Small metalworking shops want to cut their own sheet parts but have no room for a full-size machine.
We need a compact open-bed fiber laser cutting machine for them, to be built in our own works.

1. Volume: 120 machines a year.
2. It cuts a field of 400 x 500 mm. The nozzle lifts at least 80 mm above the sheet support for loading.
3. Rapid speed is 40 m/min across the field and 30 m/min up and down, with 0.5 g acceleration. Positions repeat within 0.05 mm.
4. The sheet support carries 100 kg, spread out.
5. It fits a space 1,350 mm wide, 1,450 mm deep and 1,600 mm high, counting everything except loose hoses and lines. It weighs no more than 450 kg, for our customers' lifting gear.
6. The cutting head is already chosen: 1.5 kW, 2.5 kg, 345 mm tall. It has six M5 screws on a 75 x 50 mm pattern, and its beam is 60 mm in front of the mounting face. Its fiber may not bend tighter than 100 mm radius.
7. Supply is 220 V single phase, 3.1 kW at most. Laser source, chiller, gas bottles, extractor and console stand behind the machine, with their own feeds.
8. It works inside the customer's interlocked laser screen, amid metal dust, slag and spatter. Guides and electrics must stay clean. Fume leaves by a 102 mm hose. One person empties the scrap without tools.
9. Controls follow EN 60204-1. Where moving covers close on the cabinet, 25 mm stays free for fingers (ISO 13854).
10. Works cost: EUR 9,000, without source, chiller and head.
11. We are a sheet-metal and machining shop without a foundry. Bought tooling for this product may cost EUR 6,000 in all; we make our own jigs.

# The design

## What 0.5 g asks of a small machine

I estimate the moving masses at 51 kg for the bridge, 16 kg for the carriage and 6 kg for the slide with its head. These are still to be weighed. The front-to-back axis (Y) therefore moves 73 kg, the cross axis (X) 22 kg and the upright axis (Z) 6 kg.

The other hard demands are heat and dirt. Whatever is cut falls through the table, so the space below it must stay open.

## Moving the head, not the sheet

| Choice | Taken | Rejected, and why |
|---|---|---|
| Motion | Bridge over a still table | A moving table adds 100 kg x 4.9 = 490 N of thrust, and must clear the slag pit at every position |
| Y drive | A ball screw on each side | One side screw must resist 358 N x 422 mm = 151 N m of racking; a central screw lies in the slag |
| Transmission | Ball screws | A belt of about 2,000 N/mm stretches 0.15 mm under 300 N, and the cut strays by as much in corners |
| Bed | Welded steel tube | A 150 mm granite slab of the same outline, open only at the slag well, weighs about 280 kg against 85 kg of beams: some 565 kg in all |
| Bridge beam | Aluminium extrusion | A steel tube needs rail and screw seats welded on and machined; a solid billet mostly becomes chips |

The cost aim also decides the drives. X and both Y drives share one motor, screw size, bearing set, mount and nut housing, and differ mainly in screw length.

## Two screws that must agree

Each 20 x 20 screw has a 750 W, 2.4 N m motor. Rated thrust is 2π x 0.9 x 2.4 / 0.020 = 679 N, and three times the torque gives 2,036 N.

The worst case is the carriage at one end, 220 mm off centre. That side then carries 25.5 + 0.76 x 22 = 42 kg. Screw and rotor inertia act like another 20 kg, so 0.5 g needs 62 x 4.9 = 304 N. X needs (22 + 20) x 4.9 = 206 N.

At 40 m/min the screws turn at 2,000 rpm; the motors are rated for 3,000. With a 17 mm root and about 655 mm between simple supports, the first critical speed is near 4,800 rpm.

Limit switches trip 20 mm before the rubber buffers on X and Y. At peak thrust and with 5 ms of delay, Y stops in about 10 mm.

Each side has one size 20 rail with two blocks 118 mm apart. The beam's right end is dowelled in a hole and its left in a slot, so the rails set the span. Nut housings have 0.4 mm of bore play: the nut seats on its flange and finds the screw's height.

## A beam that carries its own seats

The extrusion has seats for two rails and a ledge for the X screw. Between uprights 840 mm apart, the 22 kg carriage bends it by 216 x 840³ / (48 x 69,000 x 8.3 million) = 0.005 mm. Its die, estimated at EUR 3,000, takes half the tooling money.

## Lifting the head

Z has two size 15 rails, a 16 x 10 screw and a 400 W motor. Its 718 N rated thrust compares with about 190 N for weight, rotating parts and 0.5 g. The 1.5 N m brake holds a load of 59 x 0.010 / 2π = 0.09 N m.

Between buffers Z has 100 mm. The switches leave 91.5 mm. The lower buffer stops the nozzle at the slat tips, and the slat carriers adjust 3 mm either way to match.

## Slag, beam and fume below the sheet

Seventeen loose slats lie 30 mm apart. If one slat took the full 1,000 N at mid-span, the stress at a notch would be (1,000 x 480 / 4) / (3.04 x 40² / 6) = 148 MPa.

Sloping hopper walls lead to a drawer. The front wall and the drawer's liner are bare 3 mm steel because the spent beam reaches them. A perforated rear wall draws fume into a 101.6 mm duct.

Pleated bellows cover the X and Y guides, and a box covers Z.

## Bending the fiber no tighter than 100 mm

Closed cable chains have radii of 105, 125 and 190 mm on X, Y and Z. The fiber runs in the outer tier of the first two, at about 110 and 130 mm. Fixed corners are at 100 mm. The tall Z chain sets the machine's height.

Fiber, water and gas never enter the cabinet. The electrics have a gasketed rear bay with two filtered fans blowing in.

The stops on the right shoulder, at the rear and on the console don't face the front. A second station like the rear one therefore stands at the front left. The deck ends at 550 mm, so a welded plate lifts the station to 625 mm, 49 mm to the left of the Z box's way. Its cord runs inside the left skin to the bay.

## What the shop makes

| Pieces | Material | Process and its demand |
|---|---|---|
| Beams, legs, ties, table frame | S235 tube | Sawn, drilled, welded; square ends |
| Rail and drive pads | S235 bar | Welded, then machined, so that weld distortion is cut away |
| Skins, covers, hopper, drawer, trays | DC01, mostly 1.52 mm | Laser cut, folded, welded; corner reliefs |
| Slats, carriers, liner | S235, 3.04 mm | Laser cut, carriers also folded; left bare |
| Saddles, uprights, carriage, Z plates, mounts | 6061-T6 | Milled, anodised |
| Nut housings | S235 | Milled; steel, so the switches sense them |
| Crossbeam | 6063-T6 | Extruded, seats milled |

Rails, screws, motors, couplings, bellows, chains and switchgear are bought.

## Building and servicing it

1. Weld the bed, machine its pads and coat it.
2. Fit floor, feet, electrical plate, hopper, table and skins.
3. Fit the Y rails and bench-built screw drives, then saddles, uprights and beam.
4. Fit X, Z and the head. Tighten each nut's flange screws last, with the nut run up to its fixed bearing.
5. Lay the lines and close the covers.

Bellows pull off their tape for greasing. Slats lift out. The right side of the Z box comes off to free the motor.

## Check against the brief

| Target | Verdict |
|---|---|
| 120 a year | Methods suit: one bought die, otherwise mostly sawing, laser cutting, folding, welding and milling; hours per machine to be worked out against one every two working days |
| Field 400 x 500 mm | Met between switches: (440 - 40) x (540 - 40) mm |
| Lift 80 mm | Met: 91.5 mm |
| 40 and 30 m/min | Met by calculation; Z runs at its motor's rated 3,000 rpm, but at 50 mm/s in the last 15 mm above the slats, as its lower switch trips 0.5 mm before the buffer |
| 0.5 g | Met by calculation on all axes |
| Repeat within 0.05 mm | To be tested |
| 100 kg on the table | Met by calculation: 148 of 235 MPa even on one slat; each carrier's five slotted M4 screws take about 100 N apiece by friction, and hold 300 N at 3 kN of preload and 0.1 friction |
| Space | Met: about 1,190 x 1,392 x 1,415 mm |
| 450 kg | Met by estimate: 370 kg, to be weighed |
| Head and fiber | Head met; fiber not shown, as fixed corners have no margin over 100 mm: they need a wider bend, or guides that hold it |
| 220 V, 3.1 kW | Met by estimate: of the motors' 2,650 W, 0.5 g at full speed on all axes needs (113 + 42) x 4.9 x 0.667 + 190 x 0.5 = 602 W, plus losses, fans and control |
| Dust, fume, scrap | Hose fits; drawer needs no tools, but weighs about 10 kg empty and needs a fill line that one person can lift; sealing to be tested |
| EN 60204-1 | Main switch and stops, one of them at the front, are at 625 mm or higher; circuit to be tested |
| 25 mm finger gap | Met: 25 mm at the rear, 62 mm at the front |
| EUR 9,000 | Not costed, so the parts list must be priced first; shared drives, folded sheet and the tube bed serve it |
| EUR 6,000 tooling | To be quoted; the one planned die is estimated at EUR 3,000 |

These weak spots remain, and the first three must be mended before release:

- The field reaches 10 mm past the outer slats, so a sheet's edge can overhang there. A slat pitch of 31.25 mm would reach the field's edge.
- In the field's outer 8 to 10 mm, the beam can strike the thin hopper sides and chute, which will wear first. They need 3 mm steel like the front wall.
- The lowered nozzle clears the front deck by only 9 mm at the buffer, so that spot relies on the interlocked screen. The deck's apron must move forward to leave 25 mm.
- The fume duct reaches 180 mm beyond the cabinet, so that its hose clears the cable tray.

design.py (build123d, millimetres) builds the pieces and their assembly, and ends with product, the parts list, where each made piece names the folder of its shop programs. Its other words: bodies: what moves as one, the first standing still; joins: how the copies of a body hold; joints: a tree, each at 0 in the pose drawn; after: joints that move first; holds_by: the pair that keeps a setting, or hand, or load; lifts_off: kept on by its weight, or free to be pulled out; stops: copies that meet at the end of a range; loops: pins that close a linkage; couples: gears, screws, belts and cables; cables: drawn only; order: each copy with the way it comes from, and how far; show: about six seconds of the product at work; along: threaded on before the wire is fixed; slings: cloth or cord fast to two bodies; carries: the load of its use; yearly: how many are made in a year; spec: the ratings, loads, sizes and flows of such a product; drives: what moves each axis; tools: tool points with their payload; unit: two parts of one bought reducer or screw. Part 1 of 5:

FILE: design.py
"""Compact open-bed fiber laser cutter: welded bed, twin-screw bridge (Y), carriage (X) and head slide (Z)."""

import math
from collections import defaultdict
from contextlib import contextmanager
from functools import cache
from types import SimpleNamespace

from build123d import *


# ---- Stock and fasteners
SHEET, PLATE, THICK = 1.52, 3.04, 4.76  # covers; brackets and slats; what is tapped M4. The inside bend radius is one thickness
THREAD_PITCH = {3: 0.5, 4: 0.7, 5: 0.8, 6: 1, 8: 1.25, 20: 2.5}
TAP_DRILL = {3: 2.5, 4: 3.3, 5: 4.2, 6: 5, 8: 6.8, 20: 17.5}
CLEARANCE = {3: 3.4, 4: 4.5, 5: 5.5, 6: 6.6, 8: 9}
WIDE_CLEARANCE = {4: 5.5, 5: 6.6, 6: 7.6}  # in folded and welded sheet
COUNTERBORE = {4: 8, 5: 9.5, 6: 11}
CAP_HEAD = {3: (5.5, 2.5), 4: (7, 3), 5: (8.5, 4), 6: (10, 5), 8: (13, 6)}  # ISO 4762: head, key
BUTTON_HEAD = {3: (5.7, 2), 4: (7.6, 2.5), 5: (9.5, 3), 6: (10.5, 4)}  # ISO 7380
CLINCH_HOLE, DOWEL, DOWEL_L, DOWEL_FIT, LEAD_IN, PLATE_R = 6.4, 6, 16, 0.02, 0.5, 3

CARRIAGE_X = -35
X_RANGE, Y_RANGE, Z_RANGE = (-220 - CARRIAGE_X, 220 - CARRIAGE_X), (-430, 110), (-90, 10)
# From where a limit switch trips to its buffer; 400 x 500 x 91.5 are left for work. With 5 ms of delay, Y stops in 10 from full speed and Z in 4.
# The last 15 above the slats are run at 50 mm/s, from which Z stops in 0.3
OVERRUN, Z_OVERRUN = 20, (0.5, 8)

# ---- Cabinet
HALF_W, HALF_L, SKIRT, DECK, CORNER = 500, 590, 120, 550, 30
LOW_RIM, LOW_RIM_Y, RIM_W, SEAM = 522, (-435, 535), 18, 0.5  # the side rim is lower where the shoulders pass
EAR_Y = (LOW_RIM_Y[0] - 2, LOW_RIM_Y[1] + 2)
FINGER_GAP = 25
APRON_Y = -488
APRON_LIP, WELL_X, HEM, HEM_X = 537, 323, 30, 460
BAND_Z, BAND_END = (411, 479), LOW_RIM_Y[1]
FLOOR_Z = SKIRT + SHEET
PAN_Z = 512
DOOR_X, DOOR_Z, DOOR_DEPTH, DOOR_LAP, LOCK_X = 268, (140, 510), 14.2, 13, -232  # electrical bay
BAY_X, BAY_Z, FOAM, FOAM_W, FOAM_GAP = 313, (129, 503), 5, 10, 3.3  # its casing and door squeeze their foam gaskets by a third
LOCK_GRIP, HINGE_Z = 15.8, (DOOR_Z[0] + 50, DOOR_Z[1] - 50)  # the cam bears behind the skin
DOOR_SWING, STAY_AT, STAY_L, STAY_T, STAY_PIN = 110, (150, 570, 160), 200, 3, 6  # a sliding stay ends the swing
FAN_X, FAN_Z, AIR_OUT_Z, FAN, FAN_T, FAN_FLANGE, FAN_PITCH, FILTER_T = 115, 235, 430, 120, 38, 5, 105, 10
SWITCH_AT, STATION_AT, STOP_AT = (-262, 625), (-150, 625), (145, 770)  # main switch, stop station (x, z), the shoulder's stop button (y, z): over 600, EN 60204-1
SWITCH_BOX, STATION_BOX, SWITCH_PLATE_Z = (85, 120, 80), (106, 68, 55), 518
FRONT_STOP_AT, FRONT_GLAND_Z = (-400, 625), 498  # the front's stop station (x, z), left of the Z box's way; its gland sits between trim and plate
GLAND, GLAND_X, GLANDS = 20, -288, {"station": 476, "mains": 438, "console": 400, "interlock": 275}  # thread, place and heights
GROMMET, GRILLE_R, GRILLE_PITCH = (90, 35), 57, 10

# ---- Bed
TUBE, TUBE_W, TUBE_WALL, TUBE_R = 101.6, 127, 6.35, 9.5
BED_X, BED_Y, BED_TOP = 405, 558.5, 435
BED_UNDER, BED_INNER = BED_TOP - TUBE, BED_X - TUBE_W / 2
LEG_Y, FOOT_X, FOOT_Z, FOOT_PLATE, FOOT_PAD = (-425, 365), 420, 54, 19.05, 110
WELL_Y, PANEL_Y = (TUBE - BED_Y, 66), 375  # the hopper's well; the electrical plate's seat
CROSS_Y = (WELL_Y[0] - TUBE / 2, WELL_Y[1] + TUBE / 2, PANEL_Y - TUBE / 2)
TIE_W, TIE_H, TIE_WALL, TIE_R = 50.8, 38.1, THICK, 8
TIE_Z, TIE_Y = FLOOR_Z + SHEET, (LEG_Y[0], PANEL_Y - TIE_W / 2)
BRACKET_HOLE, BRACKET_Y, LUG_X = 46, {"front": (-500,), "side": (-390, -30, 270), "rear": (535,)}, 200
RUNNER, RUNNER_X, RUNNER_BEVEL = 31.75, 490, (15, 3)
DRAWER_Y, DRAWER_BACK, DRAWER_TOP, DRAWER_PLAY, DRAWER_LIFT = (-365, 54), -215, 248, 1, 4  # lifted, its cleats pass the stops
DRAWER_Z, HANDLE_PITCH, HANDLE_Z = TIE_Z + TIE_H + TIE_WALL, 128, 207
CLEAT, CLEAT_X, DRAWER_PULL = (20, 40), -40, 480
HOPPER_X, HOPPER_KNEE, HOPPER_TOP, OUTLET_X, OUTLET_Y, OUTLET_Z = 290, 398, 432, 190, (-330, 47), 256
HOPPER_PLAY = 3  # to the front cross beam: the hopper hangs on its gutters and is screwed to the middle one
HOPPER_Y, WELD_GAP, GUTTER_LAP, CHUTE_Z = (WELL_Y[0] + HOPPER_PLAY + PLATE, WELL_Y[1] - SHEET), 0.35, 8, 273
FUME_X, FUME_DEPTH, FUME_Z, DUCT, DUCT_WALL, DUCT_END = 170, 130, 152, 101.6, 1.6, 680
DUCT_AT = (130, TIE_Z + TIE_H + DUCT / 2)  # it lies on the side tie
VENT_D, VENT_PITCH, VENT_Z = 13, 17, 299

# ---- Table
TABLE_X, TABLE_Y, TABLE_BAR = 267, (-465, 75), 25.4
SLAT_TOP, SLAT_H, SLAT_COUNT, SLAT_PITCH, TOOTH_PITCH, TOOTH_H = 540, 50, 17, 30, 15, 10
SLAT_SLOT = PLATE + 0.5

# ---- Guides: size 20 and size 15 profile rails
RAIL_PITCH = 60
RAIL_20 = SimpleNamespace(w=20, h=17.5, waist=14.6, screw=5, hole=6, head=9.5, sink=8.5, top=30, gap=4.6, block_w=44, block_l=77.5, steel_l=50.5, holes=(36, 32), deep=6)
RAIL_15 = SimpleNamespace(w=15, h=15, waist=11, screw=4, hole=4.5, head=7.5, sink=5.3, top=28, gap=4.3, block_w=34, block_l=61.4, steel_l=39.4, holes=(26, 26), deep=5)
X_RAIL_L, Y_RAIL_L, Z_RAIL_L = 640, 760, 234

# ---- Screw drives. X runs along the screw toward the motor from the fixed bearing's shoulder; Z rises from the seat
CAP_R, PILOT_DEPTH, SUPPORT_WALL, SLEEVE_PLAY, COUPLING_PLAY, TAIL_FIT = 4, 4, 5, 0.1, 3, 0.01
CAP_T, NUT_FLANGE, BUFFER_SEAT, SUPPORT_LIP, SHAFT_GAP, CAP_GAP = 8, 10, 3, 7, 3, 0.5
NUT_PLAY = 0.4  # a ball nut seats on its flange only, and finds the screw's height in the housing's bore
LARGE = SimpleNamespace(  # 20 x 20 screw, 7002 pair, 6002, 750 W motor with an 80 flange
    tag="", d=20, lead=20, journal=15, journal_l=40, lock_thread=12, end=12, end_l=20, tail=15, tail_l=13, groove=14.3,
    pair=(15, 20.4, 32, 18), single=(15, 20.4, 32, 9), sleeve=12, lock=(22, 8), coupling=(40, 42, 4), buffer=(34, 20),
    nut=39, nut_l=37, flange=62, flats=46, nut_circle=50, nut_angle=30, housing=(32.5, 25), housing_holes=(20, 50), drop=38,
    height=43, base=21, tower=26, walls=(22, 12), bolt=6, bolt_y=31, cap_holes=35,
    motor=80, motor_l=112, motor_flange=8, pilot=70, motor_circle=90, shaft=19, shaft_l=35, rotor=(42, 45))
SMALL = SimpleNamespace(  # 16 x 10 screw, 7001 pair, 6000, 400 W braked motor with a 60 flange
    tag="Z ", d=16, lead=10, journal=12, journal_l=36, lock_thread=14, end=10, end_l=15, tail=10, tail_l=11, groove=9.6,
    pair=(12, 17.1, 28, 16), single=(10, 15.1, 26, 8), sleeve=8, lock=(19, 7), coupling=(32, 34, 3), buffer=(26, 6),
    nut=28, nut_l=47, flange=48, flats=40, nut_circle=38, nut_angle=45, housing=(25, 22), housing_holes=(28, 36), drop=32,
    height=31, base=12, tower=22, walls=(20, 10), bolt=5, bolt_y=24, cap_holes=31,
    motor=60, motor_l=120, motor_flange=7, pilot=50, motor_circle=70, shaft=14, shaft_l=30, rotor=(32, 40))
SENSOR, SENSOR_GRIP, SENSOR_SPOT, PEG_HOLE = (28, 12, 7.1), 5, 8, 2.5
Z_SENSOR_X = (11, 0)  # the lower switch looks at the nut housing's corner, 6 clear of the nut's flange

# ---- Y axis
RAIL_TO_SCREW, PAD_W, PAD_H, RAIL_PAD_W, RAIL_PAD_H, DATUM_EDGE = 55, 76.2, 10, 25.4, 61, 2.5
Y_SCREW_X, Y_SHOULDER, Y_RAIL_MID, Y_BLOCKS = 422, 325, 0, (100, 218)
Y_RAIL_X, Y_RAIL_Z, Y_SCREW_Z = Y_SCREW_X - RAIL_TO_SCREW, BED_TOP + RAIL_PAD_H, BED_TOP + PAD_H + LARGE.height
SADDLE_X, SADDLE_Y, SADDLE_Z, SADDLE_T = (340, 478), (58, 267), Y_RAIL_Z + RAIL_20.top, 18
UPRIGHT_X, UPRIGHT_FOOT, UPRIGHT_WEB, UPRIGHT_FLANGE = 420, 100, 50, 14
UPRIGHT_Z = SADDLE_Z + SADDLE_T
TOW_Z, TOW_Y = UPRIGHT_Z + UPRIGHT_FLANGE, (146, 244)  # the Y chain's bracket lies on the right upright's foot

# ---- Crossbeam and carriage
BEAM_X, BEAM_Y, BEAM_Z, BEAM_TOP, LIP, LIP_T, TOWER_W, CELL_R = 450, (140, 248), 660, 800, 17, 10, 25, 2
UPRIGHT_Y = (BEAM_Y[0] - LIP, BEAM_Y[1] + LIP)
TOP_RAIL_Y, FRONT_RAIL_Z, X_BLOCK, X_SHOULDER = BEAM_Y[0] + TOWER_W / 2, 705, 48, 296
CARRIAGE_W, CARRIAGE_T, CARRIAGE_Y, CARRIAGE_Z = 152, 18, (BEAM_Y[0] - RAIL_20.top, 262), BEAM_TOP + RAIL_20.top
X_SCREW_Y, X_SCREW_Z = TOP_RAIL_Y + RAIL_TO_SCREW, CARRIAGE_Z - LARGE.drop
LEDGE_Z = X_SCREW_Z - LARGE.height

# ---- Z axis and head
Z_BODY_Z, Z_FLOOR, Z_SHOULDER, Z_RAIL_X, Z_RIB, Z_RAIL_MID, Z_BLOCKS = (646, 930), 10, 843, 49, RAIL_15.w + 2 * DATUM_EDGE, 766, (775, 840)
Z_FLOOR_Y = CARRIAGE_Y[0] - Z_FLOOR
Z_SCREW_Y = Z_FLOOR_Y - SMALL.height
SLIDE_BACK, SLIDE_T, SLIDE_W, SLIDE_Z = Z_SCREW_Y - SMALL.drop, 12, 138, (741, 872)
SLIDE_FACE, Z_RAIL_Y = SLIDE_BACK - SLIDE_T, SLIDE_BACK + RAIL_15.top
HEAD_OFFSET, HEAD_L, HEAD_HOLES_X, HEAD_HOLES_Z = 60, 345, 37.5, (120.5, 145.5, 170.5)
NOZZLE = (CARRIAGE_X, SLIDE_FACE - HEAD_OFFSET, SLAT_TOP - Z_RANGE[0])  # the lower buffer keeps it out of the slats
PLUG_L, BOOT_L = 80, 50  # the fiber's QBH plug above the socket, and its strain relief
BODY_GRIP, SLIDE_GRIP, ARM_GRIP, HEAD_GRIP = 4.8, {4: 7.7, 5: 6.8}, 10, 5  # metal under the sunk heads
ARM_W, ARM_T, ARM_Z, ARM_SPACER = 38.1, 22.225, (834, 1072), 19.05  # the spacer sets the Z chain over the head's axis

# ---- Covers
SHOULDER_X, SHOULDER_Y, SHOULDER_TOP, SHOULDER_R = (338, 510), (55, UPRIGHT_Y[1] + PLATE + SHEET), 880, 30
HOUSING_X, HOUSING_REAR, HOUSING_TOP, HOUSING_NOTCH = (331, 505), 475, 762, (EAR_Y[1] - Y_RANGE[1] - FINGER_GAP, 606)
HOOD_X, HOOD_FOOT, HOOD_ROOF = 638, DECK + FINGER_GAP, 425  # the hood over the Y chain's moving end; its top is open in front, where the lines leave
Y_BELLOWS_X, Y_BELLOWS_Z, Y_BELLOWS_END, Y_PLEATS = (325, 480), (460, 548), 558, (44, 12)
GUIDE_W, GUIDE_H = 15.5, 20  # the angles on which the skirts of the Y bellows run
X_BELLOWS_Y, X_BELLOWS_Z, X_BELLOWS_END, X_PLEATS = (68, 265), (660, 850), 342, (18, 16)  # count and depth: five sixths open at full travel
REAR_LEG_Z = 680
BOX_X, BOX_FRONT, BOX_Z, BOX_STEP = CARRIAGE_W / 2 + SHEET, -78, (648, 1050), 852
BOX_BEVEL, MAGNET_D, MAGNET_L, MAGNET_AT, HINGE_D = 12, 13, 20, (-56, 850), 10
BOX_WINDOW_X, BOX_WINDOW_Y = 36, (-58, 87)
GRIP_DEPTH, GRIP_Z = 14, (770, 830)  # a finger notch behind the door's free edge
GUARD_Y, GUARD_H = 2, 14  # the spatter guard under the Z guides
BOX_FLANGE, REAR_FLANGE_Z, TONGUE_Y = 22, 932, (BOX_WINDOW_Y[1], 117)  # the right side comes off with a tongue of the top, and frees the Z motor

# ---- Cable chains. Each is drawn about the middle of its bend, which bulges toward +X; the moving run lies at +Y.
# That run is longer than half the travel toward the bend; its end is screwed on from inside (-1) or outside (1) the loop
CHAIN_H, CHAIN_WALL, CHAIN_TAB, CHAIN_TAB_T, COMB_L, COMB_PITCH = 37, 5, 24, 8, 10, 8
DIVIDER, TIER, OPEN_END = 1, 5.5, 50  # a shelf parts two tiers of lines, and separators give the fiber its own lane; the end links have neither
X_CHAIN = SimpleNamespace(w=75, r=105, links=9, moving=163, fixed=420, shared=190, holes=40, seat=-1, shelf=True, separators=(21,))
Y_CHAIN = SimpleNamespace(w=100, r=125, links=10, moving=220, fixed=280, shared=280, holes=70, seat=1, shelf=True, separators=(8, 20))
Z_CHAIN = SimpleNamespace(w=57, r=190, links=15, moving=128, fixed=150, shared=30, holes=22, seat=-1, shelf=False, separators=(-4.5, 4.5))
X_TRAY_X, X_TRAY_Y, TRAY_H = 478, (271, 387), 45
Y_TRAY_X, Y_TRAY_Y, Y_TRAY_Z = 624, (-160, 510), TOW_Z - 2 * Y_CHAIN.r - CHAIN_H - PLATE
X_LOOP = (-270, 312.5, HOUSING_TOP + SHEET + CHAIN_H / 2 + X_CHAIN.r)
Y_LOOP = (565, 120, TOW_Z - CHAIN_H / 2 - Y_CHAIN.r)
Z_LOOP = (CARRIAGE_X, SLIDE_FACE - ARM_T - ARM_SPACER - CHAIN_H / 2 + Z_CHAIN.r, ARM_Z[1] + Z_CHAIN.moving)
SHELF_Z, CHAIN_BACK = X_LOOP[2] + X_CHAIN.r - CHAIN_H / 2, Z_LOOP[1] + Z_CHAIN.r + CHAIN_H / 2
BOX_REAR, RISER_Y = CHAIN_BACK + PLATE + SHEET, CARRIAGE_Y[1] - 1
SKIN_WINDOW, HOUSING_WINDOW = (462, Y_LOOP[2] - Y_CHAIN.r), (410, 640)

# ---- Lines in the Y chain: diameter, outer (1) or inner (-1) tier, and lane from the middle toward the cabinet
LINES = {"x right": (3, 1, 37), "x left": (3, 1, 32), "stop": (5, 1, 25), "fiber": (7, 1, 14), "sensor": (5, 1, 1), "water in": (6, 1, -9),
         "water out": (6, 1, -20), "gas": (10, 1, -33), "x earth": (3, -1, 41), "x motor": (7, -1, 34), "x encoder": (6, -1, 25), "earth": (3, -1, 7),
         "z encoder": (6, -1, -9), "z motor": (7, -1, -24), "z high": (3, -1, -33), "z low": (3, -1, -39)}
X_LANE_SHIFT, Z_LANE = 13, {"earth": -21.5, "sensor": -16, "water in": -9, "fiber": 0, "water out": 9, "gas": 18}
OUTER_LINES, FIBER_R = ("fiber", "water in", "water out", "gas"), 100  # these never enter the cabinet
VALVE_LEADS = {"oxygen": (4, 1, -22), "nitrogen": (4, 1, -29), "pressure": (4, 1, -36)}
SIDE_ENTRY, SIDE_LEADS = (517, 350), {"front": (3, -37), "rear": (3, -31), "motor": (7, -22), "encoder": (6, 4), "skin": (4, 14), "bond": (4, 22), "stop": (7, 33)}

# ---- Electrical plate: middles (x, z)
PANEL_X, PANEL_Z, PANEL_FACE, PANEL_BOLT = 318, (124, 508), PANEL_Y + THICK, 298
AMPLIFIER, AMPLIFIER_X, AMPLIFIER_Z = (50, 160, 150), {"y left": 10, "y right": 80, "z": 150, "x": 220}, 370  # 20 of air between them, 50 above and below
BOARD, BOARD_AT, BOARD_HOLES, STANDOFF = (170, 90, 1.6), (-110, 410), ((-79, 0, 79), (-22, 38)), 12
HEIGHT_UNIT_AT, DIN_AT, DIN_L = (-245, 410), (0, 195), 590
DIN_X = {"breaker": (-262, -120, -84), "filter": (-165,), "supply": (-28,), "relay": (21, 44), "contactor": (80, 126), "fuses": (187,), "terminals": (250, -217)}
DIN_UNITS = {"breaker": (36, 82, 50, 74, 2), "contactor": (45, 78, 62, 92, 4), "relay": (22.5, 90, 80, 112, 3), "terminals": (50, 56, 44, 48, 8),
             "supply": (70, 90, 36, 58, 6), "filter": (50, 90, 85, 100, 3), "fuses": (72, 82, 50, 66, 4)}
LIMITS = ("y right front", "y right rear", "x right", "x left", "z high", "z low", "y left rear", "y left front")
TERMINAL_X = {"supply": -74, "brake": -60, "oxygen": -47, "nitrogen": -34, **{name: 13 * k - 19 for k, name in enumerate(LIMITS)}}  # on the board
TERMINAL_Y, HEADER_AT = -40, (28, 34)
VALVES_AT, VALVE_BLOCK, VALVE_PITCH = (440, 158), (104, 66, 44), 35  # gas valves in the open air, outside the right skin (y, z)
INLET_PITCH, PORT_Z, FITTING_L = 44, 26, 12

RIGHT, LEFT, REAR, FRONT, UP, DOWN = (1, 0, 0), (-1, 0, 0), (0, 1, 0), (0, -1, 0), (0, 0, 1), (0, 0, -1)
SIDES, CUT, HERE = (-1, 1), Mode.SUBTRACT, [Location()]


# ======== Features that many pieces share

def both(half, middle=0):
    return middle - half, middle + half


def mid(span):
    return (span[0] + span[1]) / 2


def frame(origin, x, z):
    return Plane(origin, x_dir=x, z_dir=z).location


def facing(way, points):
    """Places whose Z points that way: where screw heads bear, or holes begin."""
    return [Plane(p, x_dir=REAR if way[0] else RIGHT, z_dir=way).location for p in points]


def within(frames, places):
    return [f * p for f in frames for p in places]


def lifted(places, height):
    return [p * Pos(0, 0, height) for p in places]


def behind(places, depth=0):
    return [p * Pos(0, 0, -depth) * Rot(180, 0, 0) for p in places]


def seen_from(origin, places):
    return [origin.inverse() * p for p in places]


def block(x, y, z, mode=Mode.ADD):
    with Locations((mid(x), mid(y), mid(z))):
        Box(abs(x[1] - x[0]), abs(y[1] - y[0]), abs(z[1] - z[0]), mode=mode)


def rounds(places, d, span, mode=Mode.ADD):
    with Locations(*lifted(places, mid(span))):
        Cylinder(d / 2, abs(span[1] - span[0]), mode=mode)


def holes(places, d, depth, start=0):
    rounds(places, d, (-start, -start - depth), CUT)


def tapped(places, size, depth, start=0):
    """Blind threads; the tap drill goes three pitches further."""
    holes(places, size, depth, start)
    holes(places, TAP_DRILL[size], depth + 3 * THREAD_PITCH[size], start)


def counterbored(places, size, grip, sink):
    holes(places, CLEARANCE[size], grip)
    holes(places, COUNTERBORE[size], sink, -sink)


def reamed(places, fit, depth=None):
    """Dowel holes, a press (-1) or a slip (1) fit; blind without a depth."""
    holes(places, DOWEL + fit * DOWEL_FIT, depth or DOWEL_L / 2 + 3)


def lead_in(places, d):
    with Locations(*lifted(places, -LEAD_IN / 2)):
        Cone(d / 2, d / 2 + LEAD_IN, LEAD_IN, mode=CUT)


def outline(points):
    """A closed outline; a third number rounds that corner."""
    area = sum(a[0] * b[1] - a[1] * b[0] for a, b in zip(points, [*points[1:], points[0]]))
    with BuildSketch() as sketch:
        Polygon(*[p[:2] for p in (points if area > 0 else points[::-1])], align=None)
        for u, v, *radius in points:
            if radius:
                fillet(sketch.vertices().sort_by_distance((u, v, 0))[0], radius[0])
    return sketch.sketch


def window(u, v, radius):
    return outline([(u[0], v[0], radius), (u[1], v[0], radius), (u[1], v[1], radius), (u[0], v[1], radius)])


def slot(middle, width, travel, turn=0):
    """A slotted hole, with that travel each way."""
    with BuildSketch() as sketch:
        with Locations(middle):
            SlotCenterToCenter(2 * travel, width, rotation=turn)
    return sketch.sketch


def prism(axis, sketch, span, mode=Mode.ADD):
    """The sketch, drawn in the two other coordinates, extruded along that axis."""
    plane = {"x": Plane.YZ.offset(min(span)), "y": Plane.XZ.offset(-max(span)), "z": Plane.XY.offset(min(span))}[axis]
    extrude(plane * sketch, abs(span[1] - span[0]), dir=plane.z_dir, mode=mode)


def folded(points, t=SHEET, r=None):
    """Section of a folded sheet: the metal lies to the left of the line through the points."""
    r, line = r or t, [Vector(*p) for p in points]
    normals = [Vector(0, 0, 1).cross(b - a).normalized() for a, b in zip(line, line[1:])]
    near, far = [], []
    for p, a, b in zip(line, [normals[0], *normals], [*normals, normals[-1]]):
        q, turn = p + (a + b) * (t / (1 + a.dot(b))), a.cross(b).Z
        radii = ((), ()) if abs(turn) < 1e-6 else ((r + t,), (r,)) if turn > 0 else ((r,), (r + t,))
        near.append((p.X, p.Y, *radii[0]))
        far.append((q.X, q.Y, *radii[1]))
    return outline(near + far[::-1])


def wing(edge, angle, root, length, tip, t=SHEET):
    """A flange folded from the edge (X along it, Y out of the sheet's edge, Z the inner side). Gives the flange's far edge."""
    sin, cos = math.sin(math.radians(angle)), math.cos(math.radians(angle))
    cut = Face(Wire.make_polygon([edge.from_local_coords(p) for p in ((root[0], 0, 0), (root[1], 0, 0), (root[1], 0, -t), (root[0], 0, -t))]))
    revolve(cut, Axis(edge.from_local_coords((0, 0, t)), edge.x_dir), angle)
    leg = Plane(edge.from_local_coords((0, t * sin, t * (1 - cos))), x_dir=edge.x_dir, z_dir=edge.z_dir * cos - edge.y_dir * sin)
    extrude(leg * outline([(root[0], 0), (root[1], 0), (tip[1], length), (tip[0], length)]), t, dir=-leg.z_dir)
    return Plane(leg.from_local_coords((0, length, 0)), x_dir=leg.x_dir, z_dir=leg.z_dir)


def box_tube(axis, u, v, span, wall=TUBE_WALL, r=TUBE_R):
    prism(axis, window(u, v, r), span)
    prism(axis, window((u[0] + wall, u[1] - wall), (v[0] + wall, v[1] - wall), r - wall), span, CUT)


def hexagon(across, span, mode=Mode.ADD):
    corner = across / math.sqrt(3)
    prism("z", outline([(corner * math.cos(k * math.pi / 3), corner * math.sin(k * math.pi / 3)) for k in range(6)]), span, mode)


def left_hand(piece):
    with BuildPart() as other:
        add(piece.mirror(Plane.YZ))
    return other.part


# ======== Frames and hole patterns

AXIS = facing(RIGHT, [(0, 0, 0)])  # a drive's screw axis
CARRIAGE = Pos(CARRIAGE_X, 0, 0)


def motor_face(s):
    return s.journal_l + s.end_l + SHAFT_GAP + s.shaft_l


def thread_length(s, travel):
    return CAP_T + 2 * s.buffer[1] + travel[1] - travel[0] + s.nut_l + NUT_FLANGE + SUPPORT_LIP


def nut_place(s, travel):
    """Where the nut's flange seats on its housing."""
    return Pos(-CAP_T - s.buffer[1] - travel[1] - s.nut_l, 0, 0)


def nut_ends(s, travel, shoulder):
    """How far the nut housing reaches at the two buffers."""
    reach = shoulder - CAP_T - s.buffer[1]
    return reach - s.nut_l - (travel[1] - travel[0]), reach


def mount_bolts(s):
    return facing(UP, [(x, y, s.base - s.height) for x in (s.walls[0] + 10, motor_face(s) - s.walls[1] - 10) for y in both(s.bolt_y)])


def support_bolts(s):
    return facing(UP, [((SUPPORT_LIP - s.tail_l) / 2, y, s.base - s.height) for y in both(s.bolt_y)])


def seat_bolts(s, travel):
    return mount_bolts(s) + within([Pos(-thread_length(s, travel), 0, 0)], support_bolts(s))


def mount_dowels(s):
    return facing(UP, [(mid((s.walls[0], motor_face(s) - s.walls[1])), y, -s.height) for y in both(s.bolt_y)])


def support_dowels(s):
    return facing(UP, [((SUPPORT_LIP - s.tail_l) / 2, y, -s.height) for y in both(s.bolt_y / 2)])


def seat_dowels(s, travel):
    return mount_dowels(s) + within([Pos(-thread_length(s, travel), 0, 0)], support_dowels(s))


def cap_bolts(s):
    return facing(LEFT, [(-CAP_T, y, z) for y in both(s.cap_holes / 2) for z in both(s.cap_holes / 2)])


def motor_bolts(s):
    half = s.motor_circle / 2 * math.cos(math.radians(45))
    return facing(RIGHT, [(motor_face(s) + s.motor_flange, y, z) for y in both(half) for z in both(half)])


def flange_bolts(s):
    angle = math.radians(s.nut_angle)
    return facing(LEFT, [(-NUT_FLANGE, y, z) for y in both(s.nut_circle / 2 * math.cos(angle)) for z in both(s.nut_circle / 2 * math.sin(angle))])


def housing_holes(s):
    return facing(UP, [(x, y, s.drop) for x in both(s.housing_holes[0] / 2, s.nut_l / 2) for y in both(s.housing_holes[1] / 2)])


def clamp_bolts(s):
    d, length, size = s.coupling
    return facing(UP, [(s.journal_l + 2 + x, d / 2 - 1.5 * size, size + 1) for x in (size + 1, length - size - 1)])


def rail_holes(length):
    count = round(length / RAIL_PITCH)
    return facing(UP, [((k - (count - 1) / 2) * RAIL_PITCH, 0, 0) for k in range(count)])


def block_holes(rail):
    return facing(UP, [(x, y, rail.top) for x in both(rail.holes[0] / 2) for y in both(rail.holes[1] / 2)])


def chain_end(chain, end):
    """Where an end bracket begins, the face that it is screwed down by, and the way that face looks."""
    x, y, seat = (chain.moving, chain.r, chain.seat) if end == "moving" else (chain.fixed, -chain.r, -1)
    return -x, y + seat * CHAIN_H / 2, seat


def chain_holes(chain, end):
    x, y, seat = chain_end(chain, end)
    return facing((0, seat, 0), [(x - CHAIN_TAB / 2, y, z) for z in both(chain.holes / 2)])


def block_pair(rail, stations):
    """Two blocks on a rail, their grease nipples outward."""
    return [rail * Pos(x, 0, 0) * Rot(0, 0, turn) for x, turn in zip(stations, (180, 0))]


def grid(xs, ys, z=0):
    return facing(UP, [(x, y, z) for x in xs for y in ys])


def on_panel(x, z, y=PANEL_FACE):
    return frame((x, y, z), LEFT, REAR)


Y_DRIVE = {s: frame((s * Y_SCREW_X, Y_SHOULDER, Y_SCREW_Z), REAR, UP) for s in SIDES}
X_DRIVE = frame((X_SHOULDER, X_SCREW_Y, X_SCREW_Z), RIGHT, UP)
Z_DRIVE = frame((CARRIAGE_X, Z_SCREW_Y, Z_SHOULDER), UP, FRONT)
Y_RAIL = {s: frame((s * Y_RAIL_X, Y_RAIL_MID, Y_RAIL_Z), REAR, UP) for s in SIDES}
X_RAILS = [frame((0, TOP_RAIL_Y, BEAM_TOP), RIGHT, UP), frame((0, BEAM_Y[0], FRONT_RAIL_Z), RIGHT, FRONT)]
Z_RAILS = [frame((x, Z_RAIL_Y, Z_RAIL_MID), UP, FRONT) for x in both(Z_RAIL_X, CARRIAGE_X)]
Y_BLOCK = {s: block_pair(Y_RAIL[s], [y - Y_RAIL_MID for y in Y_BLOCKS]) for s in SIDES}
TOP_BLOCKS, FRONT_BLOCKS = (block_pair(rail, both(X_BLOCK, CARRIAGE_X)) for rail in X_RAILS)
SLIDE_BLOCKS = [place for rail in Z_RAILS for place in block_pair(rail, [z - Z_RAIL_MID for z in Z_BLOCKS])]
X_CHAIN_AT, Y_CHAIN_AT, Z_CHAIN_AT = frame(X_LOOP, LEFT, REAR), frame(Y_LOOP, FRONT, LEFT), frame(Z_LOOP, UP, RIGHT)

SENSOR_BOLT, SENSOR_PEG = grid([4], [0], SENSOR_GRIP), grid([-12], [0])
SENSOR_DROP, SENSOR_INSET, LEAD_HOLE, LEAD_D = 12, OVERRUN + SENSOR_SPOT, OVERRUN + 38, 10
Y_ENDS, X_ENDS = nut_ends(LARGE, Y_RANGE, Y_SHOULDER), nut_ends(LARGE, X_RANGE, X_SHOULDER)
Y_SENSORS = {s: [frame((s * (Y_RAIL_X + RAIL_PAD_W / 2), y - e * SENSOR_INSET, Y_SCREW_Z - SENSOR_DROP), (0, -e, 0), (s, 0, 0))
                 for e, y in zip(SIDES, Y_ENDS)] for s in SIDES}
X_SENSORS = [frame((x - e * SENSOR_INSET, BEAM_Y[0] + TOWER_W, X_SCREW_Z - SENSOR_DROP), (-e, 0, 0), REAR) for e, x in zip(SIDES, X_ENDS)]
Z_SENSORS = [frame((CARRIAGE_X + x, Z_FLOOR_Y, z - e * overrun), (e, 0, 0), FRONT)
             for e, x, z, overrun in zip(SIDES, Z_SENSOR_X, nut_ends(SMALL, Z_RANGE, Z_SHOULDER), Z_OVERRUN)]
Y_LEADS = [(y - e * LEAD_HOLE, BED_TOP + 15) for e, y in zip(SIDES, Y_ENDS)]  # holes for the switches' leads
X_LEADS = [(x - e * LEAD_HOLE, BEAM_Y[0] + TOWER_W + 6) for e, x in zip(SIDES, X_ENDS)]

BRACKET_BOLT = facing(UP, [(BRACKET_HOLE, 0, PLATE)])
SKIN_BRACKETS = {(skin, s): [frame((s * (HALF_W - SHEET * (1 + (skin == "rear"))), y, BED_TOP), (-s, 0, 0), UP) for y in ys]
                 for skin, ys in BRACKET_Y.items() for s in SIDES}
TABLE_LUGS = {e: [frame((x, y + e * TABLE_BAR, BED_TOP), (0, e, 0), UP) for x in both(LUG_X)] for e, y in zip(SIDES, TABLE_Y)}
SHOULDER_BRACKET = {s: frame((s * (SHOULDER_X[1] - SHEET), 96, UPRIGHT_Z), (-s, 0, 0), UP) for s in SIDES}
CARRIER_Y, CARRIER_Z = range(-220, 221, 110), 455
CARRIER_SET = 3  # up or down: the slat tips are set to the nozzle at the lower Z switch
HOPPER_BOLTS = facing(FRONT, [(x, HOPPER_Y[1], HOPPER_TOP - 14) for x in (-240, 0, 240)])
PAN_BOLTS = [facing(UP, [(x, y, BED_TOP + SHEET) for x in both(WELL_X + 9)]) for y in (CROSS_Y[1] + 20, CROSS_Y[2])]
PANEL_BOLTS = [facing(REAR, [(x, PANEL_FACE, z) for x in xs]) for xs, z in ((both(PANEL_BOLT), BED_TOP - TUBE / 2), ((0, *both(PANEL_BOLT)), TIE_Z + TIE_H / 2))]
FLOOR_BOLT, HEM_BOLT = 250, 17
HEM_BOLTS = {"front": facing(DOWN, [(x, HEM_BOLT - HALF_L, SKIRT) for x in (-400, 0, 400)]), "rear": facing(DOWN, [(x, HALF_L - HEM_BOLT, SKIRT) for x in (-300, 0, 300)]),
             **{s: facing(DOWN, [(s * (HALF_W - HEM_BOLT), y, SKIRT) for y in (-340, 60, 460)]) for s in SIDES}}
Y_TRAY_BOLTS = facing(RIGHT, [(HALF_W + PLATE, y, Y_TRAY_Z + 56) for y in (-120, 40, 200, 360)])
HANDLE_BOLTS = facing(LEFT, [(HALF_W - SHEET, y, HANDLE_Z) for y in both(HANDLE_PITCH / 2, mid(DRAWER_Y))])

Y_FIXED_FRAMES = {(s, e): frame((s * mid(Y_BELLOWS_X), e * Y_BELLOWS_END, 0), (e, 0, 0), UP) for s in SIDES for e in SIDES}
Y_MOVING_FRAMES = {(s, e): frame((s * mid(Y_BELLOWS_X), y, 0), (e, 0, 0), UP) for s in SIDES for e, y in zip(SIDES, SADDLE_Y)}
FIXED_FRAME_BOLTS = facing(UP, [(x, -16, BED_TOP + PLATE) for x in both(22)])
MOVING_FRAME_BOLTS = facing(REAR, [(x, PLATE, SADDLE_Z + SADDLE_T / 2) for x in both(37.5)])
UPRIGHT = {s: Pos(s * UPRIGHT_X, mid(UPRIGHT_Y), UPRIGHT_Z) for s in SIDES}
UPRIGHT_L, UPRIGHT_H = UPRIGHT_Y[1] - UPRIGHT_Y[0], BEAM_Z - UPRIGHT_Z
UPRIGHT_WINDOW = (both(UPRIGHT_L / 2 - 26), (UPRIGHT_FLANGE + 14, UPRIGHT_H - 22), 16)
UPRIGHT_BOLTS = grid(both(38), both(59), UPRIGHT_FLANGE)
UPRIGHT_DOWELS = facing(UP, [(x, 24, 0) for x in both(38)])
TOW_BOLTS = grid([38], both(38), UPRIGHT_FLANGE + THICK)
LIP_Y = both(UPRIGHT_L / 2 - 7.5)
BEAM_BOLTS, BEAM_DOWEL = grid(both(15), LIP_Y, UPRIGHT_H + LIP_T), grid([0], LIP_Y[1:], UPRIGHT_H)
BEAM_SLOT, BEAM_FLOAT = (-UPRIGHT_X, mid(UPRIGHT_Y) + LIP_Y[1]), 1  # the left dowel stands in a slot, so that the Y rails set the span
SUPPORT_BOLTS = facing(REAR, [(x, UPRIGHT_L / 2 + PLATE, z) for x in both(13) for z in (30, 80)])
X_FRAME_BOLTS = {s: facing(FRONT, [(s * (X_BELLOWS_END + 15), BEAM_Y[0] - SHEET, z) for z in (758, 778)])
                 + facing(REAR, [(s * (X_BELLOWS_END + 15), BEAM_Y[1] + SHEET, 720)]) for s in SIDES}
SHOULDER_BOLTS = {s: facing(REAR, [(s * x, SHOULDER_Y[1], z) for x, z in ((365, 580), (365, 825), (440, 825))]) for s in SIDES}
X_TRAY_BOLTS = {s: facing(UP, [(s * x, y, HOUSING_TOP + SHEET) for x, y in ((358, 370), (445, 370))]) for s in SIDES}
HOUSING_BOLTS = {s: facing(UP, [(s * x, 450, HOUSING_TOP) for x in (358, 445)]) for s in SIDES}

Z_BODY_BOLTS = facing(FRONT, [(x, CARRIAGE_Y[0] - BODY_GRIP, CARRIAGE_Z + CARRIAGE_T / 2) for x in (-66, -12, 12, 66)])  # about the carriage's middle
Z_BODY_DOWELS = facing(FRONT, [(x, CARRIAGE_Y[0], CARRIAGE_Z + CARRIAGE_T / 2) for x in both(27)])
BOX_BOLTS = {s: facing((s, 0, 0), [(s * BOX_X, y, CARRIAGE_Z + CARRIAGE_T / 2) for y in (TOP_RAIL_Y, X_SCREW_Y)]
                       + [(s * BOX_X, Z_FLOOR_Y + Z_FLOOR / 2, z) for z in (672, 790)]) for s in SIDES}
BOX_SIDE_BOLTS = facing(RIGHT, [(BOX_X, y, BOX_Z[1] - 13) for y in (-55, 60, 145, 300)] + [(BOX_X, BOX_REAR - 13, REAR_FLANGE_Z + 13)])
STAND_BOLTS = facing(UP, [(x, y, CARRIAGE_Z + CARRIAGE_T + PLATE) for x, y in ((-50, 238), (-25, 215), (0, 238))])
ARM_BOLTS = facing(FRONT, [(0, SLIDE_FACE - ARM_GRIP, z) for z in (843, 863)])
HEAD_BOLTS = facing(FRONT, [(x, SLIDE_FACE - HEAD_GRIP, NOZZLE[2] + z) for x in both(HEAD_HOLES_X) for z in HEAD_HOLES_Z])
MAGNET = facing(FRONT, [(MAGNET_AT[0], BOX_FRONT, MAGNET_AT[1])])
GUARD_BOLTS = facing(DOWN, [(x, mid((Z_RAIL_Y, Z_FLOOR_Y)), Z_BODY_Z[0] - SHEET) for x in both(Z_RAIL_X)])

AMPLIFIERS = {axis: on_panel(x, AMPLIFIER_Z) for axis, x in AMPLIFIER_X.items()}
AMPLIFIER_BOLTS, HEIGHT_UNIT_BOLTS = grid([0], both(AMPLIFIER[1] / 2 - 5), 4), grid([0], both(70), 4)
BOARD_PLACE = on_panel(*BOARD_AT, PANEL_Y + STANDOFF)
DIN_BOLTS, BOARD_BOLTS = grid(both(DIN_L / 2 - 8), [0], 1), grid(*BOARD_HOLES)
DOOR_INSIDE, DOOR_HINGE = HALF_L + DOOR_DEPTH - SHEET, (DOOR_X + HINGE_D / 2, HALF_L + HINGE_D / 2)
FANS, AIR_OUTLETS = ([frame((x, DOOR_INSIDE, z), RIGHT, FRONT) for x in both(FAN_X)] for z in (FAN_Z, AIR_OUT_Z))
FAN_BOLTS = facing(DOWN, [(x, y, -SHEET) for x in both(FAN_PITCH / 2) for y in both(FAN_PITCH / 2)])
MAIN_SWITCH, STATION = (on_panel(*at, HALF_L + PLATE) for at in (SWITCH_AT, STATION_AT))
SWITCH_BOLTS = facing(DOWN, [(x, y, -PLATE) for x in both(24) for y in both(24)])
SWITCH_GLANDS = facing(RIGHT, [(SWITCH_BOX[0] / 2, -25, 62)]) + facing(FRONT, [(SWITCH_AT[0] - GLAND_X, -SWITCH_BOX[1] / 2, 62)])
STATION_GLAND, STATION_STOP, GLAND_L = facing(FRONT, [(0, -STATION_BOX[1] / 2, 28)]), Pos(22, 0, STATION_BOX[2]), 20
FRONT_STATION = frame((FRONT_STOP_AT[0], -HALF_L - PLATE, FRONT_STOP_AT[1]), RIGHT, FRONT)
FRONT_GLAND = frame((FRONT_STOP_AT[0], -HALF_L, FRONT_GLAND_Z), RIGHT, FRONT)
STOP_BUTTON = frame((SHOULDER_X[1], *STOP_AT), REAR, RIGHT)
GLAND_PLACES = {name: on_panel(GLAND_X, z, HALF_L) for name, z in GLANDS.items()}
LOCK, STAY = on_panel(LOCK_X, mid(DOOR_Z), HALF_L + DOOR_DEPTH), Pos(*STAY_AT)
STAY_DOOR_BOLTS = facing(REAR, [(x, DOOR_INSIDE + SHEET - STAY_AT[1], -5) for x in both(12)])  # about the stay's pivot
STAY_TRACK_BOLTS = facing(DOWN, [(x, -27, BAY_Z[0] - STAY_AT[2]) for x in (-STAY_L, 0)])
VALVES = frame((HALF_W, *VALVES_AT), REAR, RIGHT)
VALVE_BOLTS = facing(DOWN, [(x, 0, -SHEET) for x in both(40)])
GAS_INLETS, GAS_OUTLET = facing(RIGHT, [(VALVE_BLOCK[0] / 2, y, PORT_Z) for y in both(INLET_PITCH / 2)]), facing(REAR, [(0, VALVE_BLOCK[1] / 2, PORT_Z)])
STUD_Z, STUD_FLANGE, LUG_L, LUG_T, WASHER_T = 200, 1, 16, 1, 0.6
EARTH_STUDS = {  # X is the way the lead leaves
    "plate": frame((-160, PANEL_FACE, 300), DOWN, REAR), "right skin": frame((HALF_W - SHEET, 495, STUD_Z), UP, LEFT),
    "rear skin": frame((400, HALF_L - SHEET, STUD_Z), UP, FRONT), "front skin": frame((SHEET - HALF_W + PLATE, 280, BED_TOP + 23), REAR, RIGHT),
    "bed": frame((-400, LEG_Y[1] + TUBE / 2, STUD_Z), UP, REAR), "door": frame((235, DOOR_INSIDE, 330), DOWN, FRONT),
    "table": frame((0, TABLE_Y[1] + TABLE_BAR, BED_TOP + TUBE / 2), DOWN, REAR), "table seat": frame((0, CROSS_Y[1] + 30, BED_TOP), FRONT, UP),
    "bridge": frame((HOUSING_X[0] + PLATE, 450, 700), DOWN, RIGHT), "carriage": frame((CARRIAGE_X + 15, RISER_Y - PLATE, 930), UP, FRONT)}


# ======== Bed: a weldment of tube with machined pads

@cache
def make_side_beam_right():
    with BuildPart() as beam:
        box_tube("y", both(TUBE_W / 2), (-TUBE, 0), both(BED_Y))
        brackets = [b for (_, side), found in SKIN_BRACKETS.items() if side > 0 for b in found]
        bolts = within(brackets, BRACKET_BOLT) + within([Y_FIXED_FRAMES[1, e] for e in SIDES], FIXED_FRAME_BOLTS)
        holes(seen_from(Pos(BED_X, 0, BED_TOP), bolts), 6, TUBE_WALL, PLATE)
    return beam.part


@cache
def make_side_beam_left():
    return left_hand(make_side_beam_right())


def cross_beam(number, bolts):
    with BuildPart() as beam:
        box_tube("x", both(TUBE / 2), (-TUBE, 0), both(BED_INNER))
        holes(seen_from(Pos(0, CROSS_Y[number], BED_TOP), bolts), 6, THICK + TUBE_WALL)
    return beam.part


def make_front_cross_beam():
    return cross_beam(0, within(TABLE_LUGS[-1], BRACKET_BOLT))


def make_middle_cross_beam():
    return cross_beam(1, within(TABLE_LUGS[1], BRACKET_BOLT) + HOPPER_BOLTS + PAN_BOLTS[0])


def make_rear_cross_beam():
    return cross_beam(2, PAN_BOLTS[1] + PANEL_BOLTS[0])


def make_leg():
    with BuildPart() as leg:
        box_tube("z", both(TUBE_W / 2), both(TUBE / 2), (0, BED_UNDER - FOOT_Z - FOOT_PLATE))
    return leg.part


def make_foot_plate():
    with BuildPart() as plate:
        block(both(TUBE_W / 2), both(TUBE / 2), (0, FOOT_PLATE))
        holes(grid([FOOT_X - BED_X], [0], FOOT_PLATE), 20, FOOT_PLATE)
    return plate.part


def tie(half, bolts=()):
    with BuildPart() as tube:
        box_tube("x", both(TIE_W / 2), (0, TIE_H), both(half), TIE_WALL, TIE_R)
        holes(facing(DOWN, [(x, 0, 0) for x in both(FLOOR_BOLT)]), 4, TIE_WALL)
        if bolts:
            holes(bolts, 4, TIE_WALL, THICK)
    return tube.part


def make_side_tie():
    return tie((LEG_Y[1] - LEG_Y[0] - TUBE) / 2)


def make_front_tie():
    return tie(BED_INNER)


def make_rear_tie():
    return tie(BED_INNER, seen_from(Pos(0, TIE_Y[1], TIE_Z), PANEL_BOLTS[1]))


@cache
def make_rail_pad_right():
    with BuildPart() as pad:
        length, origin = both(Y_RAIL_L / 2 + 5), Pos(Y_RAIL_X, Y_RAIL_MID, Y_RAIL_Z)
        block(both(RAIL_PAD_W / 2), length, (-RAIL_PAD_H, 0))
        block((-RAIL_PAD_W / 2, -RAIL_20.w / 2), length, (0, DATUM_EDGE))  # the rail's datum edge
        tapped(seen_from(origin, within([Y_RAIL[1]], rail_holes(Y_RAIL_L))), 5, 13)
        tapped(seen_from(origin, within(Y_SENSORS[1], SENSOR_BOLT)), 3, 7, SENSOR_GRIP)
        holes(seen_from(origin, within(Y_SENSORS[1], SENSOR_PEG)), PEG_HOLE, 4)
        holes(seen_from(origin, facing(RIGHT, [(Y_RAIL_X + RAIL_PAD_W / 2, y, z) for y, z in Y_LEADS])), LEAD_D, RAIL_PAD_W)
    return pad.part


def make_rail_pad_left():
    return left_hand(make_rail_pad_right())


def make_motor_pad():
    with BuildPart() as pad:
        block((0, motor_face(LARGE)), both(PAD_W / 2), (-LARGE.height - PAD_H, -LARGE.height))
        holes(mount_bolts(LARGE), 6, PAD_H, LARGE.base)
        reamed(mount_dowels(LARGE), -1, PAD_H)
    return pad.part


def make_support_pad():
    with BuildPart() as pad:
        block((-18, 12), both(PAD_W / 2), (-LARGE.height - PAD_H, -LARGE.height))
        holes(support_bolts(LARGE), 6, PAD_H, LARGE.base)
        reamed(support_dowels(LARGE), -1, PAD_H)
    return pad.part


def make_drawer_runner():
    with BuildPart() as runner:
        prism("x", outline([(0, 0), (RUNNER, 0), (RUNNER, TIE_WALL), (TIE_WALL, TIE_WALL), (TIE_WALL, RUNNER), (0, RUNNER)]), both(RUNNER_X))
        for end in SIDES:  # lead-ins
            bevel = [(RUNNER_X - RUNNER_BEVEL[0], TIE_WALL), (RUNNER_X, TIE_WALL), (RUNNER_X, TIE_WALL - RUNNER_BEVEL[1])]
            prism("z", outline([(end * x, y) for x, y in bevel]), (TIE_WALL, RUNNER), CUT)
    return runner.part


RUNNER_Y = [y + end * (TIE_WALL + DRAWER_PLAY) for end, y in zip(SIDES, DRAWER_Y)]


def make_drawer_hood():
    """Closes the drawer round the hopper's outlet, and holds its tail down when it is pulled out."""
    (front, rear), foot, top = (RUNNER_Y[0] - SHEET, RUNNER_Y[1] + SHEET), DRAWER_Z + 10, DRAWER_TOP + DRAWER_LIFT + SHEET
    with BuildPart() as hood:
        prism("x", folded([(rear, foot), (rear, top), (front, top), (front, foot)]), (DRAWER_BACK - 10, RUNNER_X + 5))
        prism("z", window(both(OUTLET_X + 2), (OUTLET_Y[0] - 2 - HOPPER_PLAY, OUTLET_Y[1] + 2), 3), (top - SHEET, top), CUT)
    return hood.part


def make_drawer_stop():
    with BuildPart() as stop:
        prism("z", window(both(CLEAT[0] / 2), both(CLEAT[1] / 2), 1.5), (-PLATE, 0))
    return stop.part


def pan(x, y, depth):
    """An open box folded from one blank, standing on z = 0."""
    bend = 2 * SHEET
    inner_x, inner_y = (x[0] + bend, x[1] - bend), (y[0] + bend, y[1] - bend)
    prism("y", folded([(x[0], depth), (x[0], 0), (x[1], 0), (x[1], depth)]), inner_y)
    prism("x", folded([(y[0], depth), (y[0], 0), (y[1], 0), (y[1], depth)]), inner_x)
    for wall in ((y[0], y[0] + SHEET), (y[1] - SHEET, y[1])):  # two walls lap the corners
        block(x, wall, (bend + SHEET, depth))


FUME_BOX = frame((0, WELL_Y[1] + FUME_DEPTH, 0), RIGHT, FRONT)


def make_fume_box():
    with BuildPart() as box:
        pan(both(FUME_X), (FUME_Z, BED_UNDER), FUME_DEPTH)
        holes(seen_from(FUME_BOX, facing(RIGHT, [(FUME_X, *DUCT_AT)])), DUCT - 5.6, SHEET)
    return box.part


def make_fume_duct():
    with BuildPart() as duct:  # a 102 mm extraction hose is clamped on beyond the chain tray
        rounds(AXIS, DUCT, (0, DUCT_END - FUME_X))
        rounds(AXIS, DUCT - 2 * DUCT_WALL, (0, DUCT_END - FUME_X), CUT)
    return duct.part


# ======== Table, hopper and scrap drawer

def make_table_side_bar():
    with BuildPart() as bar:
        box_tube("y", (0, TABLE_BAR), (0, TUBE), both((TABLE_Y[1] - TABLE_Y[0]) / 2), TIE_WALL, TIE_R)
        holes(facing(LEFT, [(0, y, CARRIER_Z - BED_TOP) for y in CARRIER_Y]), 4, TIE_WALL)
    return bar.part


def make_table_end_bar():
    with BuildPart() as bar:
        box_tube("x", both(TABLE_BAR / 2), (0, TUBE), both(TABLE_X + TABLE_BAR), TIE_WALL, TIE_R)
    return bar.part


SLAT_Y = [(k - (SLAT_COUNT - 1) / 2) * SLAT_PITCH for k in range(SLAT_COUNT)]
CARRIER_BOLTS = facing(LEFT, [(-PLATE, y, 0) for y in CARRIER_Y])


def make_slat_carrier():
    with BuildPart() as carrier:
        prism("y", folded([(0, -12), (0, 22), (-26, 22), (-26, 58)], PLATE), both(SLAT_Y[-1] + 11))
        for y in SLAT_Y:
            block((-40, -20), both(SLAT_SLOT / 2, y), (SLAT_TOP - SLAT_H - CARRIER_Z, 60), CUT)
        for y in CARRIER_Y:
            prism("x", slot((y, 0), CLEARANCE[4], CARRIER_SET, 90), (-PLATE, 0), CUT)
    return carrier.part


def make_slat():
    half, count = TABLE_X - 1, int(2 * TABLE_X // TOOTH_PITCH)
    teeth = [(((count - 1) / 2 - k) * TOOTH_PITCH + dx, z) for k in range(count)
             for dx, z in ((TOOTH_PITCH / 2 - 1.5, -TOOTH_H), (1, 0), (-1, 0), (1.5 - TOOTH_PITCH / 2, -TOOTH_H))]
    with BuildPart() as slat:
        prism("y", outline([(-half, -TOOTH_H), (-half, -SLAT_H), (half, -SLAT_H), (half, -TOOTH_H), *teeth]), both(PLATE / 2))
    return slat.part


def hopper_wall(root, tip, run, t=SHEET):
    """An upright rim at y = 0, and below it a slope that runs in toward +y."""
    drop = HOPPER_KNEE - OUTLET_Z
    angle = math.atan2(run, drop)
    tangent = t * math.tan(angle / 2)
    block(root, (-t, 0), (HOPPER_KNEE + tangent, HOPPER_TOP))
    wing(Plane((0, 0, HOPPER_KNEE + tangent), x_dir=RIGHT, z_dir=REAR), math.degrees(angle), root, math.hypot(run, drop) - tangent, tip, t)


def make_hopper_front():  # of bare plate: it takes the spent beam
    with BuildPart() as wall:
        hopper_wall(both(HOPPER_X - WELD_GAP), both(OUTLET_X), OUTLET_Y[0] - HOPPER_Y[0], PLATE)
    return wall.part

@cache
def make_hopper_side_right():
    with BuildPart() as wall:
        root, top, edge = (HOPPER_Y[0] + WELD_GAP, HOPPER_Y[1]), BED_TOP + SHEET, HOPPER_X - BED_INNER - GUTTER_LAP
        hopper_wall(root, (OUTLET_Y[0], HOPPER_Y[1]), HOPPER_X - OUTLET_X)
        prism("x", folded([(0, HOPPER_TOP - 5), (0, top), (edge, top)]), root)  # a gutter beside the table, which laps the beams
        block((WELL_Y[0] - GUTTER_LAP, WELL_Y[1] + GUTTER_LAP), (edge, -4 * SHEET), (BED_TOP, top))
    return wall.part


def make_hopper_side_left():
    return left_hand(make_hopper_side_right())


def make_hopper_vent_wall():
    with BuildPart() as wall:
        edge = [(OUTLET_X + 8, FUME_Z), (OUTLET_X + 8, OUTLET_Z), (HOPPER_X + 8, HOPPER_KNEE), (HOPPER_X + 8, HOPPER_TOP)]
        prism("y", outline(edge + [(-x, z) for x, z in edge[::-1]]), (0, SHEET))
        holes(facing(FRONT, [(VENT_PITCH * k, 0, VENT_Z + VENT_PITCH * row) for k in range(-9, 10) for row in (-1, 0, 1)]), VENT_D, SHEET)
        holes(seen_from(Pos(0, HOPPER_Y[1], 0), HOPPER_BOLTS), WIDE_CLEARANCE[6], SHEET)
    return wall.part


def make_hopper_chute():  # turns what slides down the vent wall into the drawer
    run, drop = HOPPER_Y[1] - OUTLET_Y[1], CHUTE_Z - OUTLET_Z
    foot, top, length = OUTLET_X - 1, OUTLET_X - 1 + drop * (HOPPER_X - OUTLET_X) / (HOPPER_KNEE - OUTLET_Z), math.hypot(run, drop)
    with BuildPart() as chute:
        prism("z", outline([(-foot, 0), (foot, 0), (top, length), (-top, length)]), (0, SHEET))
    return chute.part


CHUTE = frame((0, OUTLET_Y[1], OUTLET_Z), RIGHT, (0, OUTLET_Z - CHUTE_Z, HOPPER_Y[1] - OUTLET_Y[1]))


def make_drawer_liner():  # of bare plate: it takes the spent beam
    with BuildPart() as liner:
        prism("z", window(both(OUTLET_X + 10), (OUTLET_Y[0] - 10, OUTLET_Y[1] + 3), 5), (0, PLATE))
    return liner.part


def make_scrap_drawer():
    with BuildPart() as drawer:
        pan((DRAWER_BACK, HALF_W), DRAWER_Y, DRAWER_TOP - DRAWER_Z)
        holes(seen_from(Pos(0, 0, DRAWER_Z), HANDLE_BOLTS), WIDE_CLEARANCE[5], SHEET)
    return drawer.part


def make_drawer_front():
    with BuildPart() as front:
        prism("x", window((DRAWER_Y[0] - 12, DRAWER_Y[1] + 12), (DRAWER_Z - 12, DRAWER_TOP + 12), 5), (HALF_W, HALF_W + SHEET))
        holes(HANDLE_BOLTS, CLEARANCE[5], SHEET, SHEET)
    return front.part


# ======== Cabinet

def make_angle_bracket():
    with BuildPart() as bracket:
        prism("y", folded([(0, 40), (0, 0), (BRACKET_HOLE + 12, 0)], PLATE), both(20))
        holes(BRACKET_BOLT, WIDE_CLEARANCE[6], PLATE)
    return bracket.part


def end_hem(end):
    """The flange under the front (-1) or rear (1) skin, with a relief at each end."""
    y = end * HALF_L
    block(both(HEM_X + 2), both(SHEET, y), (SKIRT, SKIRT + 4), CUT)
    prism("x", folded([(y - end * HEM, SKIRT), (y, SKIRT), (y, SKIRT + 10)][::end]), both(HEM_X))


def side_folds(side):
    """The hem and the low rim of a side wall, with a relief at each end."""
    x, wall = side * HALF_W, both(SHEET, side * HALF_W)
    block(wall, EAR_Y, (SKIRT, SKIRT + 4), CUT)
    block(wall, EAR_Y, (LOW_RIM - 4, DECK), CUT)
    prism("y", folded([(x - side * HEM, SKIRT), (x, SKIRT), (x, LOW_RIM), (x - side * RIM_W, LOW_RIM)][::side]), LOW_RIM_Y)
    holes(HEM_BOLTS[side], WIDE_CLEARANCE[5], SHEET)


def make_front_skin():
    """Left side and front in one piece; its seam with the right side lies behind the corner"""
    with BuildPart() as skin:
        prism("z", folded([(-HALF_W, HALF_L - SHEET), (-HALF_W, -HALF_L), (HALF_W, -HALF_L), (HALF_W, EAR_Y[0])], r=CORNER - SHEET), (SKIRT, DECK - SHEET))
        end_hem(-1)
        side_folds(-1)
        holes(HEM_BOLTS["front"], WIDE_CLEARANCE[5], SHEET)
        holes([FRONT_GLAND], GLAND + 0.4, SHEET)
    return skin.part


def grille(span):
    """Slots that no finger passes."""
    for y in range(-5 * GRILLE_PITCH, GRILLE_R, GRILLE_PITCH):
        block(both(round(math.sqrt(GRILLE_R ** 2 - y ** 2)) - 3), both(3, y), span, CUT)


def make_rear_skin():  # its returns lie inside the side walls
    with BuildPart() as skin:
        x, wall = HALF_W - SHEET, (HALF_L - SHEET, HALF_L)
        prism("z", folded([(x, EAR_Y[1]), (x, HALF_L), (-x, HALF_L), (-x, EAR_Y[1])]), (SKIRT, DECK - SHEET))
        for side in SIDES:  # tabs for the brackets
            block((side * x, side * (x - SHEET)), both(22, BRACKET_Y["rear"][0]), (BED_TOP - 5, BED_TOP + 45))
        end_hem(1)
        holes(HEM_BOLTS["rear"], WIDE_CLEARANCE[5], SHEET)
        prism("y", window(both(DOOR_X - DOOR_LAP), (DOOR_Z[0] + DOOR_LAP, DOOR_Z[1] - DOOR_LAP), 8), wall, CUT)
        holes(GLAND_PLACES.values(), GLAND + 0.4, SHEET)
    return skin.part


def grommet_hole(u, v):
    return window(both(GROMMET[0] / 2, u), both(GROMMET[1] / 2, v), 4)


def make_side_skin_right():  # openings for drawer, duct and cables
    with BuildPart() as skin:
        wall = (HALF_W - SHEET, HALF_W)
        block(wall, (LOW_RIM_Y[0], HALF_L - SHEET), (SKIRT, DECK - SHEET))
        side_folds(1)
        prism("x", window((DRAWER_Y[0] - 3, DRAWER_Y[1] + 3), (DRAWER_Z - PLATE - 1, DRAWER_TOP + DRAWER_LIFT + 1), 2), wall, CUT)
        prism("x", grommet_hole(*SKIN_WINDOW), wall, CUT)
        holes(facing(RIGHT, [(HALF_W, *DUCT_AT)]), DUCT + 4.4, SHEET)
        holes(within([VALVES], VALVE_BOLTS), WIDE_CLEARANCE[5], SHEET)
        holes(Y_TRAY_BOLTS, CLINCH_HOLE, SHEET, PLATE)
    return skin.part


def deck(end, corner, ear, apron, lip):
    """The flat top of the front (-1) or rear (1) skin: a rim round the bellows' ends, and an apron with a lip between them."""
    root = apron + 2 * SHEET
    half = [(HALF_W, HALF_L, corner), (HALF_W, ear), (HALF_W - RIM_W, ear), (HALF_W - RIM_W, Y_BELLOWS_END), (WELL_X, Y_BELLOWS_END), (WELL_X, root)]
    with BuildPart() as top:
        prism("z", outline([(x, end * y, *r) for x, y, *r in half] + [(-x, end * y, *r) for x, y, *r in half[::-1]]), (DECK - SHEET, DECK))
        prism("x", folded([(end * (root + 5), DECK), (end * apron, DECK), (end * apron, lip)][::end]), both(WELL_X))
    return top.part


def make_front_deck():
    return deck(-1, CORNER, -EAR_Y[0], -APRON_Y, APRON_LIP)
